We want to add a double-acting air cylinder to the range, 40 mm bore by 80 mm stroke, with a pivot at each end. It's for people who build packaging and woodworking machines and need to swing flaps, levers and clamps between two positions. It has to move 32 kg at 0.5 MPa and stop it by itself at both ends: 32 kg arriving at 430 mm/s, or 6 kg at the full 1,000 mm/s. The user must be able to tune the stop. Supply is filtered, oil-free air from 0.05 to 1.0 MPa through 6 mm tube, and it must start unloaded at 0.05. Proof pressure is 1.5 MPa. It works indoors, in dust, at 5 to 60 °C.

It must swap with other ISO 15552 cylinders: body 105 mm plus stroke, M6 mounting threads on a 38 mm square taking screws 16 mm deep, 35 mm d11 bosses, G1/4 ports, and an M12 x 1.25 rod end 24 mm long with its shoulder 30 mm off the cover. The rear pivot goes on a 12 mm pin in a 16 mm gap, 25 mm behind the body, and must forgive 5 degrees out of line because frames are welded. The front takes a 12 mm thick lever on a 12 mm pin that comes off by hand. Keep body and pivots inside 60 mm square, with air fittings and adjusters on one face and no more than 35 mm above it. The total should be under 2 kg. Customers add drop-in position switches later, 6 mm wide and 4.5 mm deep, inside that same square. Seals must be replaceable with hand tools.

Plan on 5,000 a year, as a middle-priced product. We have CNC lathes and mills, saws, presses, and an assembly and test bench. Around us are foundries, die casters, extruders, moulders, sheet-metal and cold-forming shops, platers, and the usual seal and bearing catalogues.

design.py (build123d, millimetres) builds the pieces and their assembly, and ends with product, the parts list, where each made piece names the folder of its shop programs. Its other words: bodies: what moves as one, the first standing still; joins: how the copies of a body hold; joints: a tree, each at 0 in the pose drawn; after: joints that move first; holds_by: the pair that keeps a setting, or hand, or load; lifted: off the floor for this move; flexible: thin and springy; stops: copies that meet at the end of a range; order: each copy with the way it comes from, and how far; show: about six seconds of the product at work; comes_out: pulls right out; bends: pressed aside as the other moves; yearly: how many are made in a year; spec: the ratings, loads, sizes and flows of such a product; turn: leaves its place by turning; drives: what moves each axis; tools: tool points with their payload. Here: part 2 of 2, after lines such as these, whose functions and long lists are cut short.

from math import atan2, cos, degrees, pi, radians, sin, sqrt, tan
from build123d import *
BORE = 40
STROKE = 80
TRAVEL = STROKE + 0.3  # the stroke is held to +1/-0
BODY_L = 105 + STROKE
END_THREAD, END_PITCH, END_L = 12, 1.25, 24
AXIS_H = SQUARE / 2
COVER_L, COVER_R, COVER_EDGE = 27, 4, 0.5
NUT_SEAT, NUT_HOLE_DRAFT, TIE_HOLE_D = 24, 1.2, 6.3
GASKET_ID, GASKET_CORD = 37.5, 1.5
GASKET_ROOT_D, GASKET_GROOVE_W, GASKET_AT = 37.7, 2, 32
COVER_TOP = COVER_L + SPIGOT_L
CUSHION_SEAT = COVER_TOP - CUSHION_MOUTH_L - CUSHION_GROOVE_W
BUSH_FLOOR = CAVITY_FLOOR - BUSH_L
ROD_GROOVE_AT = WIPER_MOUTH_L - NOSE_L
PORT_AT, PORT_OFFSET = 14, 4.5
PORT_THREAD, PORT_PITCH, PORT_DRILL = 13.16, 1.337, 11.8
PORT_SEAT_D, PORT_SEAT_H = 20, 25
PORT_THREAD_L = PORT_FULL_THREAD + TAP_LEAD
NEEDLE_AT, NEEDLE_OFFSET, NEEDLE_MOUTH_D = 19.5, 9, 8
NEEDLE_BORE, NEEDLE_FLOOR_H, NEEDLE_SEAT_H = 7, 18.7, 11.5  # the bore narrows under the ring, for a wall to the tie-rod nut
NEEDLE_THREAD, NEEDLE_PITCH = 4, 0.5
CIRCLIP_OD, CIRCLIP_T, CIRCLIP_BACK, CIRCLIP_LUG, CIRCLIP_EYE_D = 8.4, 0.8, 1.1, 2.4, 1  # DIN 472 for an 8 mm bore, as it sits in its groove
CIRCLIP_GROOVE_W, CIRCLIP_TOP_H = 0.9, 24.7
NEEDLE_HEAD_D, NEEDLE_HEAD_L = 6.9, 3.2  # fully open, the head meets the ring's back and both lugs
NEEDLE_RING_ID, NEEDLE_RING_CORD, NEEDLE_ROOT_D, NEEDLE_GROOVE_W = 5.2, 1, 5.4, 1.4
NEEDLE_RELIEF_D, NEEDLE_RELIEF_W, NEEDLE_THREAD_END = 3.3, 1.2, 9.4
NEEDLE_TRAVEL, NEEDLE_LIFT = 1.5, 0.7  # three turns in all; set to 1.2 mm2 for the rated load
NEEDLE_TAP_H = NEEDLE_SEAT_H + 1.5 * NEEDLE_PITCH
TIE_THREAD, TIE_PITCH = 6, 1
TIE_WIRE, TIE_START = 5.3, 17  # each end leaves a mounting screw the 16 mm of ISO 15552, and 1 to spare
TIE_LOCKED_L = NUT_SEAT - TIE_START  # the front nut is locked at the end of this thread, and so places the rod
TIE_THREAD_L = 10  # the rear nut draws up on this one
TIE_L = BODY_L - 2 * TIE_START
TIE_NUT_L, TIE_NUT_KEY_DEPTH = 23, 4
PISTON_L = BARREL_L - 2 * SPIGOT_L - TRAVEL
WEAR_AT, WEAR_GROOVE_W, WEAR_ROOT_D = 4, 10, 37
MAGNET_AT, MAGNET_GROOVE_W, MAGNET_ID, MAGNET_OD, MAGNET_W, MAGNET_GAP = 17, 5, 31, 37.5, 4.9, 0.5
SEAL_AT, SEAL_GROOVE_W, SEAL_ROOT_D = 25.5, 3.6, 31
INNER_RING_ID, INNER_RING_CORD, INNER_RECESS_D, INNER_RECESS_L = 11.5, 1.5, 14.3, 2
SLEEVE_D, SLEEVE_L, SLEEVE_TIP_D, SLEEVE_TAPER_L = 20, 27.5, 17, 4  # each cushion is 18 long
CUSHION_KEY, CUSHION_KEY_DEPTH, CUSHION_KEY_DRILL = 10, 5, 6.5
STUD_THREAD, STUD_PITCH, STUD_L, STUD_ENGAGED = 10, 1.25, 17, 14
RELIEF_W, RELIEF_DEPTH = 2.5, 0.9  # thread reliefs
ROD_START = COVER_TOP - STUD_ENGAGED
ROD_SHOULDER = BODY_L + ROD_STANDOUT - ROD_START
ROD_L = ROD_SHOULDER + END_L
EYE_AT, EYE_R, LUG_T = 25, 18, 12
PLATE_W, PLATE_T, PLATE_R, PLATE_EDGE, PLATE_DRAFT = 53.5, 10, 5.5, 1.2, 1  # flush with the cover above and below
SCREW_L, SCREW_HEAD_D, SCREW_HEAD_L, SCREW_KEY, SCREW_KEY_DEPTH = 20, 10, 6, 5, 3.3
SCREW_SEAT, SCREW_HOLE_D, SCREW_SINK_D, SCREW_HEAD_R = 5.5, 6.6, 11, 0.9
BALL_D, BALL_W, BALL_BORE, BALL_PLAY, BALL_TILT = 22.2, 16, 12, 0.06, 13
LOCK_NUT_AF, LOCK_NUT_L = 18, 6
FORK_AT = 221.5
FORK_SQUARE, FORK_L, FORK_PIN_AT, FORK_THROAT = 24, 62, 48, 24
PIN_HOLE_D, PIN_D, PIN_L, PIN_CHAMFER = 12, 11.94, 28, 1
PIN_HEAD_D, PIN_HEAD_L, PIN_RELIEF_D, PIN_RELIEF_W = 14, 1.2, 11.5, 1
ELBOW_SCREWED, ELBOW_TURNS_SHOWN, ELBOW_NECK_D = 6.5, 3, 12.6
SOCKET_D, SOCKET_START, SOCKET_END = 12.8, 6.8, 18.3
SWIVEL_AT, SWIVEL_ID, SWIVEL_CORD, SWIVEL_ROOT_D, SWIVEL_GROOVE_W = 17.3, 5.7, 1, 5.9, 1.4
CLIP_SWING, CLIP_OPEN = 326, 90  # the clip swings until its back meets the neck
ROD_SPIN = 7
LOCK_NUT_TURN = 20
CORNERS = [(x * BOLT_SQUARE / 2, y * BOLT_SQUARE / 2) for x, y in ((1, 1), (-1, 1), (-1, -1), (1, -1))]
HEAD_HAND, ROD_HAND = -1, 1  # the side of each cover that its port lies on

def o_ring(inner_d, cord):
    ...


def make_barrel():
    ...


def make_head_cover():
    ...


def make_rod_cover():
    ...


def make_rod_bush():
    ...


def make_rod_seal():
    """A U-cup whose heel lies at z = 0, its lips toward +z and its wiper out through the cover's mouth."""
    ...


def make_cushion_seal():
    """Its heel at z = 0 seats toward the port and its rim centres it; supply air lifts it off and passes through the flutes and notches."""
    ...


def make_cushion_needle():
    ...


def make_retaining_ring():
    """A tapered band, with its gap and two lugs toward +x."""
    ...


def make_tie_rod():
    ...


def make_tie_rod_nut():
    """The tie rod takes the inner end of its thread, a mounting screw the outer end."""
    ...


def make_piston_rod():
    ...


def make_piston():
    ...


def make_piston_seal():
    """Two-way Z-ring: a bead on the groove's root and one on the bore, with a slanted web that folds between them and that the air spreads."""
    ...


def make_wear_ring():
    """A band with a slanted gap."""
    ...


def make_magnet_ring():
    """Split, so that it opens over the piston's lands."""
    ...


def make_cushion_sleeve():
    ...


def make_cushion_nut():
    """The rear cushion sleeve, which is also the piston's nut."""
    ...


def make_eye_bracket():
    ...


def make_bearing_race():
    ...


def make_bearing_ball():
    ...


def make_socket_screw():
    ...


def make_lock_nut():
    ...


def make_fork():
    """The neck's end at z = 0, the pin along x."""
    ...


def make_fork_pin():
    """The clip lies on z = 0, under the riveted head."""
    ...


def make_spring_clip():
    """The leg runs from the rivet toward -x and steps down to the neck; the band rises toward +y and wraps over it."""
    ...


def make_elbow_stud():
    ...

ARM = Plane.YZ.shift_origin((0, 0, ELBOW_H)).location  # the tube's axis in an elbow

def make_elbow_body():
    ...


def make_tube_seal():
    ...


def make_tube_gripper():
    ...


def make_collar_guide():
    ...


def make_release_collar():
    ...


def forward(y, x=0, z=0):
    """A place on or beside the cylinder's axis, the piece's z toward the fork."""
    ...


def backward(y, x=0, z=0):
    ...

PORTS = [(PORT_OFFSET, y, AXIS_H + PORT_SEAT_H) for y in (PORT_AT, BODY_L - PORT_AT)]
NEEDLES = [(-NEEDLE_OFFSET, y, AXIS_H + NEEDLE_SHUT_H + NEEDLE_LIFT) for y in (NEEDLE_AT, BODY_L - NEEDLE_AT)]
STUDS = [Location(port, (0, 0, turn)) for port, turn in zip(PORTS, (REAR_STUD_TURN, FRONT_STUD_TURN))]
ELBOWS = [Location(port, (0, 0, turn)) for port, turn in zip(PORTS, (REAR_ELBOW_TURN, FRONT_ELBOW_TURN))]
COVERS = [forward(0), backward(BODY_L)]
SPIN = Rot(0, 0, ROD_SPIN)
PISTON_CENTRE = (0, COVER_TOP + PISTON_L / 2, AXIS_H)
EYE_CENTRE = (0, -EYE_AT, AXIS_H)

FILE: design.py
PIN_CENTRE = (0, FORK_AT + FORK_PIN_AT, AXIS_H)
PIN_AXIS = (cos(radians(ROD_SPIN)), 0, -sin(radians(ROD_SPIN)))
PIN = Plane(PIN_CENTRE, x_dir=(0, 1, 0), z_dir=PIN_AXIS).offset(FORK_SQUARE / 2 + PIN_HEAD_L).location

if __name__ == "__main__":
    tie_rod, tie_rod_nut, socket_screw = make_tie_rod(), make_tie_rod_nut(), make_socket_screw()
    cushion_seal, cushion_needle, retaining_ring = make_cushion_seal(), make_cushion_needle(), make_retaining_ring()
    gasket, needle_ring, swivel_seal = o_ring(GASKET_ID, GASKET_CORD), o_ring(NEEDLE_RING_ID, NEEDLE_RING_CORD), o_ring(SWIVEL_ID, SWIVEL_CORD)
    elbow_stud, elbow_body, tube_seal = make_elbow_stud(), make_elbow_body(), make_tube_seal()
    tube_gripper, collar_guide, release_collar = make_tube_gripper(), make_collar_guide(), make_release_collar()
    assembly = Compound(children=[
        forward(COVER_L) * make_barrel(),  # Barrel-1
        COVERS[0] * make_head_cover(),  # Head cover-1
        COVERS[1] * make_rod_cover(),  # Rod cover-1
        backward(BODY_L - BUSH_FLOOR) * make_rod_bush(),  # Rod bush-1
        backward(BODY_L - ROD_GROOVE_AT) * make_rod_seal(),  # Rod seal-1
        *[end * Pos(0, 0, CUSHION_SEAT) * cushion_seal for end in COVERS],  # Cushion seal
        *[end * Pos(0, 0, GASKET_AT) * gasket for end in COVERS],  # Barrel gasket
        *[Location(at) * cushion_needle for at in NEEDLES],  # Cushion needle
        *[Location((x, y, z - NEEDLE_HEAD_L / 2)) * needle_ring for x, y, z in NEEDLES],  # Needle O-ring
        *[Location((x, y, AXIS_H + CIRCLIP_TOP_H - CIRCLIP_T), (0, 0, 90)) * retaining_ring for x, y, z in NEEDLES],  # Retaining ring
        *[forward(TIE_START, x, z) * tie_rod for x, z in CORNERS],  # Tie rod
        *[backward(NUT_SEAT, x, z) * tie_rod_nut for x, z in CORNERS],  # Tie rod nut
        *[forward(BODY_L - NUT_SEAT, x, z) * tie_rod_nut for x, z in CORNERS],  # Tie rod nut
        forward(ROD_START) * SPIN * make_piston_rod(),  # Piston rod-1
        forward(COVER_TOP) * make_piston(),  # Piston-1
        forward(COVER_TOP + SEAL_AT + SEAL_GROOVE_W / 2) * make_piston_seal(),  # Piston seal-1
        forward(COVER_TOP + MAGNET_AT + MAGNET_GROOVE_W / 2) * make_magnet_ring(),  # Magnet ring-1
        forward(COVER_TOP + WEAR_AT + WEAR_GROOVE_W / 2) * make_wear_ring(),  # Wear ring-1
        forward(COVER_TOP + PISTON_L - INNER_RECESS_L / 2) * o_ring(INNER_RING_ID, INNER_RING_CORD),  # Piston O-ring-1
        forward(COVER_TOP + PISTON_L) * make_cushion_sleeve(),  # Cushion sleeve-1
        backward(COVER_TOP) * make_cushion_nut(),  # Cushion nut-1
        forward(FORK_AT - LOCK_NUT_L) * SPIN * Rot(0, 0, LOCK_NUT_TURN) * make_lock_nut(),  # Lock nut-1
        forward(FORK_AT) * SPIN * make_fork(),  # Fork-1
        PIN * make_fork_pin(),  # Fork pin-1
        PIN * make_spring_clip(),  # Spring clip-1
        backward(0) * make_eye_bracket(),  # Eye bracket-1
        Location(EYE_CENTRE, (0, 90, 0)) * make_bearing_race(),  # Bearing race-1
        Location(EYE_CENTRE, (0, 90, 0)) * make_bearing_ball(),  # Bearing ball-1
        *[backward(-SCREW_SEAT, x, z) * socket_screw for x, z in CORNERS],  # Socket screw
        *[stud * elbow_stud for stud in STUDS],  # Elbow stud
        *[stud * Pos(0, 0, SWIVEL_AT) * swivel_seal for stud in STUDS],  # Swivel seal
        *[elbow * elbow_body for elbow in ELBOWS],  # Elbow body
        *[elbow * ARM * tube_seal for elbow in ELBOWS],  # Tube seal
        *[elbow * ARM * tube_gripper for elbow in ELBOWS],  # Tube gripper
        *[elbow * ARM * collar_guide for elbow in ELBOWS],  # Collar guide
        *[elbow * ARM * release_collar for elbow in ELBOWS],  # Release collar
    ])

# Ratings
WORKING_MPA, MAX_MPA, MAX_SPEED, PAYLOAD_KG = 0.5, 1.0, 1000, 32
# Load and speed are limited together by what a cushion takes: 3 J, which is the full payload at 430 mm/s, or 6 kg at full speed.
# More than that needs the host's shock absorbers.
CUSHION_JOULES = 3
PAYLOAD_SPEED = round(1000 * sqrt(2 * CUSHION_JOULES / PAYLOAD_KG), -1)
FULL_SPEED_KG = 2 * CUSHION_JOULES / (MAX_SPEED / 1000) ** 2
PISTON_AREA = pi * BORE ** 2 / 4
THRUST, MAX_THRUST = round(WORKING_MPA * PISTON_AREA), round(MAX_MPA * PISTON_AREA)

ELBOW = "push-in swivel elbow R1/4 for 6 mm tube, 1 MPa"
BEARING = "spherical plain bearing 12 x 26 x 16, ISO 12240-1 series K"
SPRING_PIN = "folding spring pin 12 x 24 for a DIN 71752 fork"
SWIVELLING = ("Elbow body", "Tube seal", "Tube gripper", "Collar guide", "Release collar")
ENDS = ((1, "rear"), (2, "front"))
FRONT, REAR, ABOVE = [0, 1, 0], [0, -1, 0], [0, 0, 1]
NEEDLE_RANGE = [-360 * NEEDLE_LIFT / NEEDLE_PITCH, 360 * (NEEDLE_TRAVEL - NEEDLE_LIFT) / NEEDLE_PITCH]
MOUTHS = [(elbow * ARM * Pos(0, 0, SOCKET_START)).position for elbow in ELBOWS]
CHAMBERS = [[0, y, AXIS_H + BORE / 3] for y in (COVER_TOP + SLEEVE_L / 4, BODY_L - COVER_TOP - SLEEVE_L / 4)]


def copies(name, first, last):
    return [f"{name}-{k}" for k in range(first, last + 1)]


def thread(male, d, pitch, start, end):
    start, end = ([0, 0, point] if isinstance(point, (int, float)) else point for point in (start, end))
    return {"male": male, "d": d, "pitch": pitch, "from": start, "to": end}


def cover_threads(hand):
    port, needle = hand * PORT_OFFSET, -hand * NEEDLE_OFFSET
    return [thread(False, PORT_THREAD, PORT_PITCH, [port, PORT_SEAT_H, PORT_AT], [port, PORT_SEAT_H - PORT_THREAD_L, PORT_AT]),
            thread(False, NEEDLE_THREAD, NEEDLE_PITCH, [needle, NEEDLE_FLOOR_H, NEEDLE_AT], [needle, NEEDLE_TAP_H, NEEDLE_AT])]


def cover_steps(k, inside):
    """Seals and needle go into a cover before it meets the barrel; the needle is screwed shut while its ring goes in."""
    return [{"put": [f"Cushion seal-{k}"], "from": inside, "travel": 20},
            {"put": [f"Barrel gasket-{k}"], "from": inside, "travel": 15},
            {"put": [f"@needle {k}"], "from": ABOVE, "travel": 25},
            {"put": [f"Retaining ring-{k}"], "from": ABOVE, "travel": 10}]


product = {
    "name": "ISO 15552 air cylinder 40 x 80 with swivel eye and rod fork",
    "yearly": 5000,
    "pieces": {
        "Barrel": {"folder": "barrel", "material": "aluminium 6063-T6", "finish": "#929394 anodised"},
        "Head cover": {"folder": "head_cover", "material": "aluminium A380", "finish": "#9b9a92 paint", "threads": cover_threads(HEAD_HAND)},
        "Rod cover": {"folder": "rod_cover", "material": "aluminium A380", "finish": "#9b9a92 paint", "threads": cover_threads(ROD_HAND)},
        "Rod bush": {"bought": "oil-impregnated sintered bronze bush 16 x 20 x 16, ISO 2795", "material": "sintered bronze", "finish": "bronze", "grams": 12},
        "Rod seal": {"bought": "pneumatic rod seal with wiper for a 16 x 24 x 5.5 groove", "material": "rubber NBR", "finish": "black rubber", "grams": 1.5},
        "Cushion seal": {"bought": "pneumatic cushioning seal for a 20 x 28 x 7 groove", "material": "TPU", "finish": "#d8c890 plastic", "grams": 1.4},
        "Barrel gasket": {"bought": f"ORING {GASKET_ID}x{GASKET_CORD}", "material": "rubber NBR"},
        "Cushion needle": {"folder": "cushion_needle", "material": "free-cutting steel 11SMnPb30", "finish": "nickel",
                           "threads": [thread(True, NEEDLE_THREAD, NEEDLE_PITCH, -NEEDLE_THREAD_END, -NEEDLE_HEAD_L - NEEDLE_RELIEF_W)]},
        "Needle O-ring": {"bought": f"ORING {NEEDLE_RING_ID}x{NEEDLE_RING_CORD}", "material": "rubber NBR"},
        "Retaining ring": {"bought": "internal retaining ring DIN 472 8 x 0.8", "material": "spring steel", "finish": "blackened steel", "grams": 0.14, "flexible": True},
        "Tie rod": {"folder": "tie_rod", "material": "steel C45", "finish": "zinc steel",
                    "threads": [thread(True, TIE_THREAD, TIE_PITCH, 0, TIE_THREAD_L), thread(True, TIE_THREAD, TIE_PITCH, TIE_L, TIE_L - TIE_LOCKED_L)]},
        "Tie rod nut": {"folder": "tie_rod_nut", "material": "cold-heading steel C10C", "finish": "zinc steel",
                        "threads": [thread(False, TIE_THREAD, TIE_PITCH, 0, TIE_NUT_L - TIE_NUT_KEY_DEPTH)]},
        "Piston rod": {"folder": "piston_rod", "material": "steel C45", "finish": "chrome",
                       "threads": [thread(True, STUD_THREAD, STUD_PITCH, 0, STUD_L - RELIEF_W), thread(True, END_THREAD, END_PITCH, ROD_L, ROD_SHOULDER + RELIEF_W)]},
        "Piston": {"folder": "piston", "material": "aluminium 6061-T6", "finish": "aluminium"},
        "Piston seal": {"bought": "pneumatic piston seal, double-acting Z-ring 40 x 31 x 3.2", "material": "rubber NBR", "finish": "black rubber", "grams": 1.4},
        "Magnet ring": {"bought": "split rubber-bonded ferrite ring magnet 37.5 x 31 x 4.9", "finish": "#3a302c plastic", "grams": 6,
                        "material": "rubber NBR"},  # ferrite powder in an NBR binder
        "Wear ring": {"bought": "split piston guide ring 40 x 37 x 9.8", "material": "acetal (POM)", "finish": "white plastic", "grams": 2.4, "flexible": True},
        "Piston O-ring": {"bought": f"ORING {INNER_RING_ID}x{INNER_RING_CORD}", "material": "rubber NBR"},
        "Cushion sleeve": {"folder": "cushion_sleeve", "material": "brass C360", "finish": "brass"},
        "Cushion nut": {"folder": "cushion_nut", "material": "brass C360", "finish": "brass",
                        "threads": [thread(False, STUD_THREAD, STUD_PITCH, 0, SLEEVE_L - CUSHION_KEY_DRILL)]},
        "Lock nut": {"bought": "ISO4035 M12x1.25", "finish": "zinc steel"},  # with a fine pitch it is sold as ISO 8675
        "Fork": {"bought": "fork DIN 71752 G12 x 24, M12 x 1.25", "material": "free-cutting steel 11SMnPb30", "finish": "zinc steel", "grams": 119,
                 "threads": [thread(False, END_THREAD, END_PITCH, 0, FORK_PIN_AT - FORK_THROAT)]},
        "Fork pin": {"bought": SPRING_PIN, "material": "steel C45", "finish": "zinc steel", "grams": 26},
        "Spring clip": {"bought": SPRING_PIN, "material": "spring steel", "finish": "zinc steel", "grams": 6, "flexible": True},
        "Eye bracket": {"folder": "eye_bracket", "material": "ductile iron", "finish": "black paint"},
        "Bearing race": {"bought": BEARING, "material": "bearing steel 100Cr6", "finish": "steel", "grams": 14},
        "Bearing ball": {"bought": BEARING, "material": "bearing steel 100Cr6", "finish": "chrome", "grams": 26},
        "Socket screw": {"bought": f"ISO4762 M{TIE_THREAD}x{SCREW_L}", "finish": "zinc steel"},
        "Elbow stud": {"bought": ELBOW, "material": "brass C360", "finish": "brass", "grams": 19,
                       "threads": [thread(True, PORT_THREAD, PORT_PITCH, ELBOW_TURNS_SHOWN * PORT_PITCH, -ELBOW_SCREWED)]},  # tapered 1:16 and coated with sealant
        "Swivel seal": {"bought": ELBOW, "material": "rubber NBR", "finish": "black rubber", "grams": 0.02},
        "Elbow body": {"bought": ELBOW, "material": "PBT", "finish": "#e4e2d8 plastic", "grams": 2.2},
        "Tube seal": {"bought": ELBOW, "material": "rubber NBR", "finish": "black rubber", "grams": 0.15},
        "Tube gripper": {"bought": ELBOW, "material": "stainless steel 304", "finish": "stainless steel", "grams": 0.15},
        "Collar guide": {"bought": ELBOW, "material": "stainless steel 304", "finish": "stainless steel", "grams": 0.9},
        "Release collar": {"bought": ELBOW, "material": "acetal (POM)", "finish": "#dcdfd6 plastic", "grams": 0.35},
    },
    "bodies": {
        "cylinder": ["Barrel-1"],
        "piston rings": ["Piston seal-1", "Wear ring-1"],
        "rod": ["Piston rod-1", "Piston-1", "Magnet ring-1", "Piston O-ring-1", "Cushion sleeve-1", "Cushion nut-1", "Lock nut-1", "Fork-1"],
        "pin": ["Fork pin-1", "Spring clip-1"],
        "ball": ["Bearing ball-1"],
        **{f"{end} elbow": [f"{name}-{k}" for name in SWIVELLING] for k, end in ENDS},  # the collar also pushes in to free the tube
        **{f"{end} needle": [f"Cushion needle-{k}", f"Needle O-ring-{k}"] for k, end in ENDS},
    },
    "joins": [
        ["Rod bush-1", "Rod cover-1", "press"],
        ["Bearing race-1", "Eye bracket-1", "press"],  # with retaining compound
        ["Fork pin-1", "Spring clip-1", "stake"],
        ["Cushion nut-1", "Piston rod-1", "glue"],  # screwed on at 12 N m and locked with anaerobic thread-locker
        ["Cushion seal-1", "Head cover-1", "snap"],  # folded in, both spring open behind the groove's lip and float there by 0.6
        ["Cushion seal-2", "Rod cover-1", "snap"],
        ["Retaining ring-1", "Head cover-1", "snap"],
        ["Retaining ring-2", "Rod cover-1", "snap"],
    ],
    "joints": [
        {"name": "stroke", "type": "slide", "on": "cylinder", "moves": "piston rings", "at": PISTON_CENTRE, "axis": FRONT, "range": [0, TRAVEL]},
        {"name": "rod spin", "type": "hinge", "on": "piston rings", "moves": "rod", "at": PISTON_CENTRE, "axis": FRONT,
         "holds_by": ["Piston seal-1", "Piston-1"]},
        {"name": "eye", "type": "ball", "on": "cylinder", "moves": "ball", "at": EYE_CENTRE, "axis": [1, 0, 0],
         "range": {"tilt": [-BALL_TILT, BALL_TILT], "lean": [-BALL_TILT, BALL_TILT], "turn": [-180, 180]}},
        {"name": "fork pin", "type": "turn-slide", "on": "rod", "moves": "pin", "at": PIN_CENTRE, "axis": PIN_AXIS,
         "range": {"turn": [-CLIP_SWING, 0], "slide": [0, PIN_L]}, "after": {"fork pin.turn": -CLIP_OPEN}, "comes_out": True, "lifted": True,
         "holds_by": ["Spring clip-1", "Fork-1"]},
        *[{"name": f"{end} swivel", "type": "hinge", "on": "cylinder", "moves": f"{end} elbow", "at": PORTS[k - 1], "axis": ABOVE,
           "holds_by": [f"Swivel seal-{k}", f"Elbow body-{k}"]} for k, end in ENDS],
        *[{"name": f"{end} cushion", "type": "screw", "on": "cylinder", "moves": f"{end} needle", "at": NEEDLES[k - 1], "axis": ABOVE,
           "pitch": NEEDLE_PITCH, "range": NEEDLE_RANGE, "holds_by": [f"Needle O-ring-{k}", seat]}
          for (k, end), seat in zip(ENDS, ("Head cover-1", "Rod cover-1"))],
    ],
    "stops": [
        {"joint": "stroke", "at": 0, "between": ["Piston-1", "Head cover-1"]},
        {"joint": "stroke", "at": TRAVEL, "between": ["Piston-1", "Rod cover-1"]},
        {"joint": "rear cushion", "at": NEEDLE_RANGE[0], "between": ["Cushion needle-1", "Head cover-1"]},
        {"joint": "front cushion", "at": NEEDLE_RANGE[0], "between": ["Cushion needle-2", "Rod cover-1"]},
        *[{"joint": f"{end} cushion", "at": NEEDLE_RANGE[1], "between": [f"Cushion needle-{k}", f"Retaining ring-{k}"]} for k, end in ENDS],
    ],
    "bends": [["Spring clip-1", "Fork-1"]],
    # Supply: filtered air at 0.05 to 1 MPa from the host's five-port valve, through 6 mm tubes; the rear elbow extends, the front one retracts.
    # There are no electrics: the magnet ring serves optional switches in the slots, and the dump valve that stops the drive is the host's.
    # The air works on the whole piston, not on its seal alone; these are the forces outward, and inward they are 528 and 1056 N
    "drives": [{"joint": "stroke", "by": ["Barrel-1", "Piston seal-1"], "rated": THRUST, "peak": MAX_THRUST, "speed": MAX_SPEED, "brake": False}],
    "tools": [{"on": "Fork-1", "at": PIN_CENTRE, "payload_kg": PAYLOAD_KG}],
    # Bore, rod, sleeves, seals and wear ring are greased as they go in: 3 g of lithium soap grease, NLGI 2, which lasts the cylinder's life.
    # Each finished cylinder is proved at 1.5 MPa, tested for leaks from both ports, and must start unloaded at 0.05 MPa.
    "order": [
        *[{"group": f"needle {k}", "steps": [{"put": [f"Cushion needle-{k}"]}, {"put": [f"Needle O-ring-{k}"], "from": ABOVE, "travel": 10}]} for k, end in ENDS],
        {"group": "rod cover", "steps": [
            {"put": ["Rod cover-1"]},
            {"put": ["Rod bush-1"], "from": REAR, "travel": 50},
            {"put": ["Rod seal-1"], "from": FRONT, "travel": 20},
            *cover_steps(2, REAR)]},
        {"group": "head cover", "steps": [{"put": ["Head cover-1"]}, *cover_steps(1, FRONT)]},
        {"group": "piston", "steps": [
            {"put": ["Piston-1"]},
            {"put": ["Magnet ring-1"], "from": FRONT, "travel": 25},
            {"put": ["Piston seal-1"], "from": FRONT, "travel": 20},
            {"put": ["Wear ring-1"], "from": REAR, "travel": 25},
            {"put": ["Piston O-ring-1"], "from": FRONT, "travel": 10}]},
        {"group": "rod", "steps": [
            {"put": ["Piston rod-1"]},
            {"put": ["Cushion sleeve-1"], "from": REAR, "travel": 80},
            {"put": ["@piston"], "from": REAR, "travel": 60},
            {"put": ["Cushion nut-1"], "from": REAR, "travel": 25}]},
        {"group": "eye", "steps": [{"put": ["Eye bracket-1"]}, {"put": ["Bearing race-1", "Bearing ball-1"], "from": [1, 0, 0], "travel": 40}]},
        # Each tie rod has its front nut jammed on the end of its short thread, with thread-locker, and goes in as a bolt;
        # a key holds that nut while the rear one is tightened.
        *[{"group": f"tie bolt {k}", "steps": [{"put": [f"Tie rod-{k}"]}, {"put": [f"Tie rod nut-{k + 4}"], "from": FRONT, "travel": 10}]} for k in range(1, 5)],
        {"put": ["Barrel-1"]},
        {"put": ["@rod"], "from": FRONT, "travel": 155},
        {"put": ["@rod cover"], "from": FRONT, "travel": 100},
        {"put": ["@head cover"], "from": REAR, "travel": 35},
        *[{"put": [f"@tie bolt {k}"], "from": FRONT, "travel": 180} for k in range(1, 5)],
        {"put": copies("Tie rod nut", 1, 4), "from": REAR, "travel": 35},
        {"put": ["@eye"], "from": REAR, "travel": 20},
        {"put": copies("Socket screw", 1, 4), "from": REAR, "travel": 35},
        {"put": ["Lock nut-1"], "from": FRONT, "travel": 35},
        {"put": ["Fork-1"], "from": FRONT, "travel": 30},
        {"put": ["Fork pin-1", "Spring clip-1"], "from": PIN_AXIS, "travel": 40, "turn": {"at": PIN_CENTRE, "axis": PIN_AXIS, "angle": -CLIP_OPEN}},
        *[{"put": [f"{name}-{k}" for name in ("Elbow stud", "Swivel seal", *SWIVELLING)], "from": ABOVE, "travel": 20} for k, end in ENDS],
    ],
    "show": [
        {"move": {"fork pin.turn": -CLIP_OPEN, "eye.lean": BALL_TILT}, "seconds": 0.5},
        {"move": {"fork pin.turn": 0, "eye.lean": 0}, "seconds": 0.5},
        {"move": {"stroke": TRAVEL}, "seconds": 1},
        {"move": {"rod spin": 90, "eye.tilt": BALL_TILT}, "seconds": 0.7},
        {"move": {"stroke": 0}, "seconds": 1},
        {"move": {"rod spin": 0, "eye.tilt": 0}, "seconds": 0.7},
        {"move": {"stroke": TRAVEL, "eye.turn": 30}, "seconds": 1},
        {"move": {"stroke": 0, "eye.turn": 0}, "seconds": 1},
    ],
    "spec": {
        "grams": 1550,  # estimate: 1.1 kg for the bare cylinder, and its eye, fork and elbows
        "size": [PLATE_W, EYE_R + EYE_AT + FORK_AT + FORK_L, None],
        "mates": [["Head cover-1", "G1/4"], ["Rod cover-1", "G1/4"], ["Piston rod-1", "M12x1.25"]],
        "work": [{"drive": "stroke", "by": "fluid", "out": "stroke", "travel": STROKE, "newtons": round(9.81 * PAYLOAD_KG), "rated": THRUST}],
        "cushion": {"joules": CUSHION_JOULES, "mm_per_s_at_payload": PAYLOAD_SPEED, "kg_at_full_speed": FULL_SPEED_KG},
        "loads": [{"in": "Barrel-1", "bar": 10 * MAX_MPA}, {"on": "Fork pin-1", "newtons": MAX_THRUST, "way": REAR, "at": PIN_CENTRE}],
        "flows": [
            *[{"of": "air", "bar": 10 * MAX_MPA, "in": mouth, "out": chamber, "open": {"stroke": STROKE / 2}, "bore": 4} for mouth, chamber in zip(MOUTHS, CHAMBERS)],
            # With its sleeve in the cushion seal, a chamber empties past its needle only.
            *[{"of": "air", "bar": 10 * MAX_MPA, "in": CHAMBERS[k - 1], "out": MOUTHS[k - 1],
               "open": {"stroke": stroke, f"{end} cushion": NEEDLE_RANGE[1]}, "shut": {"stroke": stroke, f"{end} cushion": NEEDLE_RANGE[0]}}
              for (k, end), stroke in zip(ENDS, (SLEEVE_L / 2, TRAVEL - SLEEVE_L / 2))],
        ],
    },
}
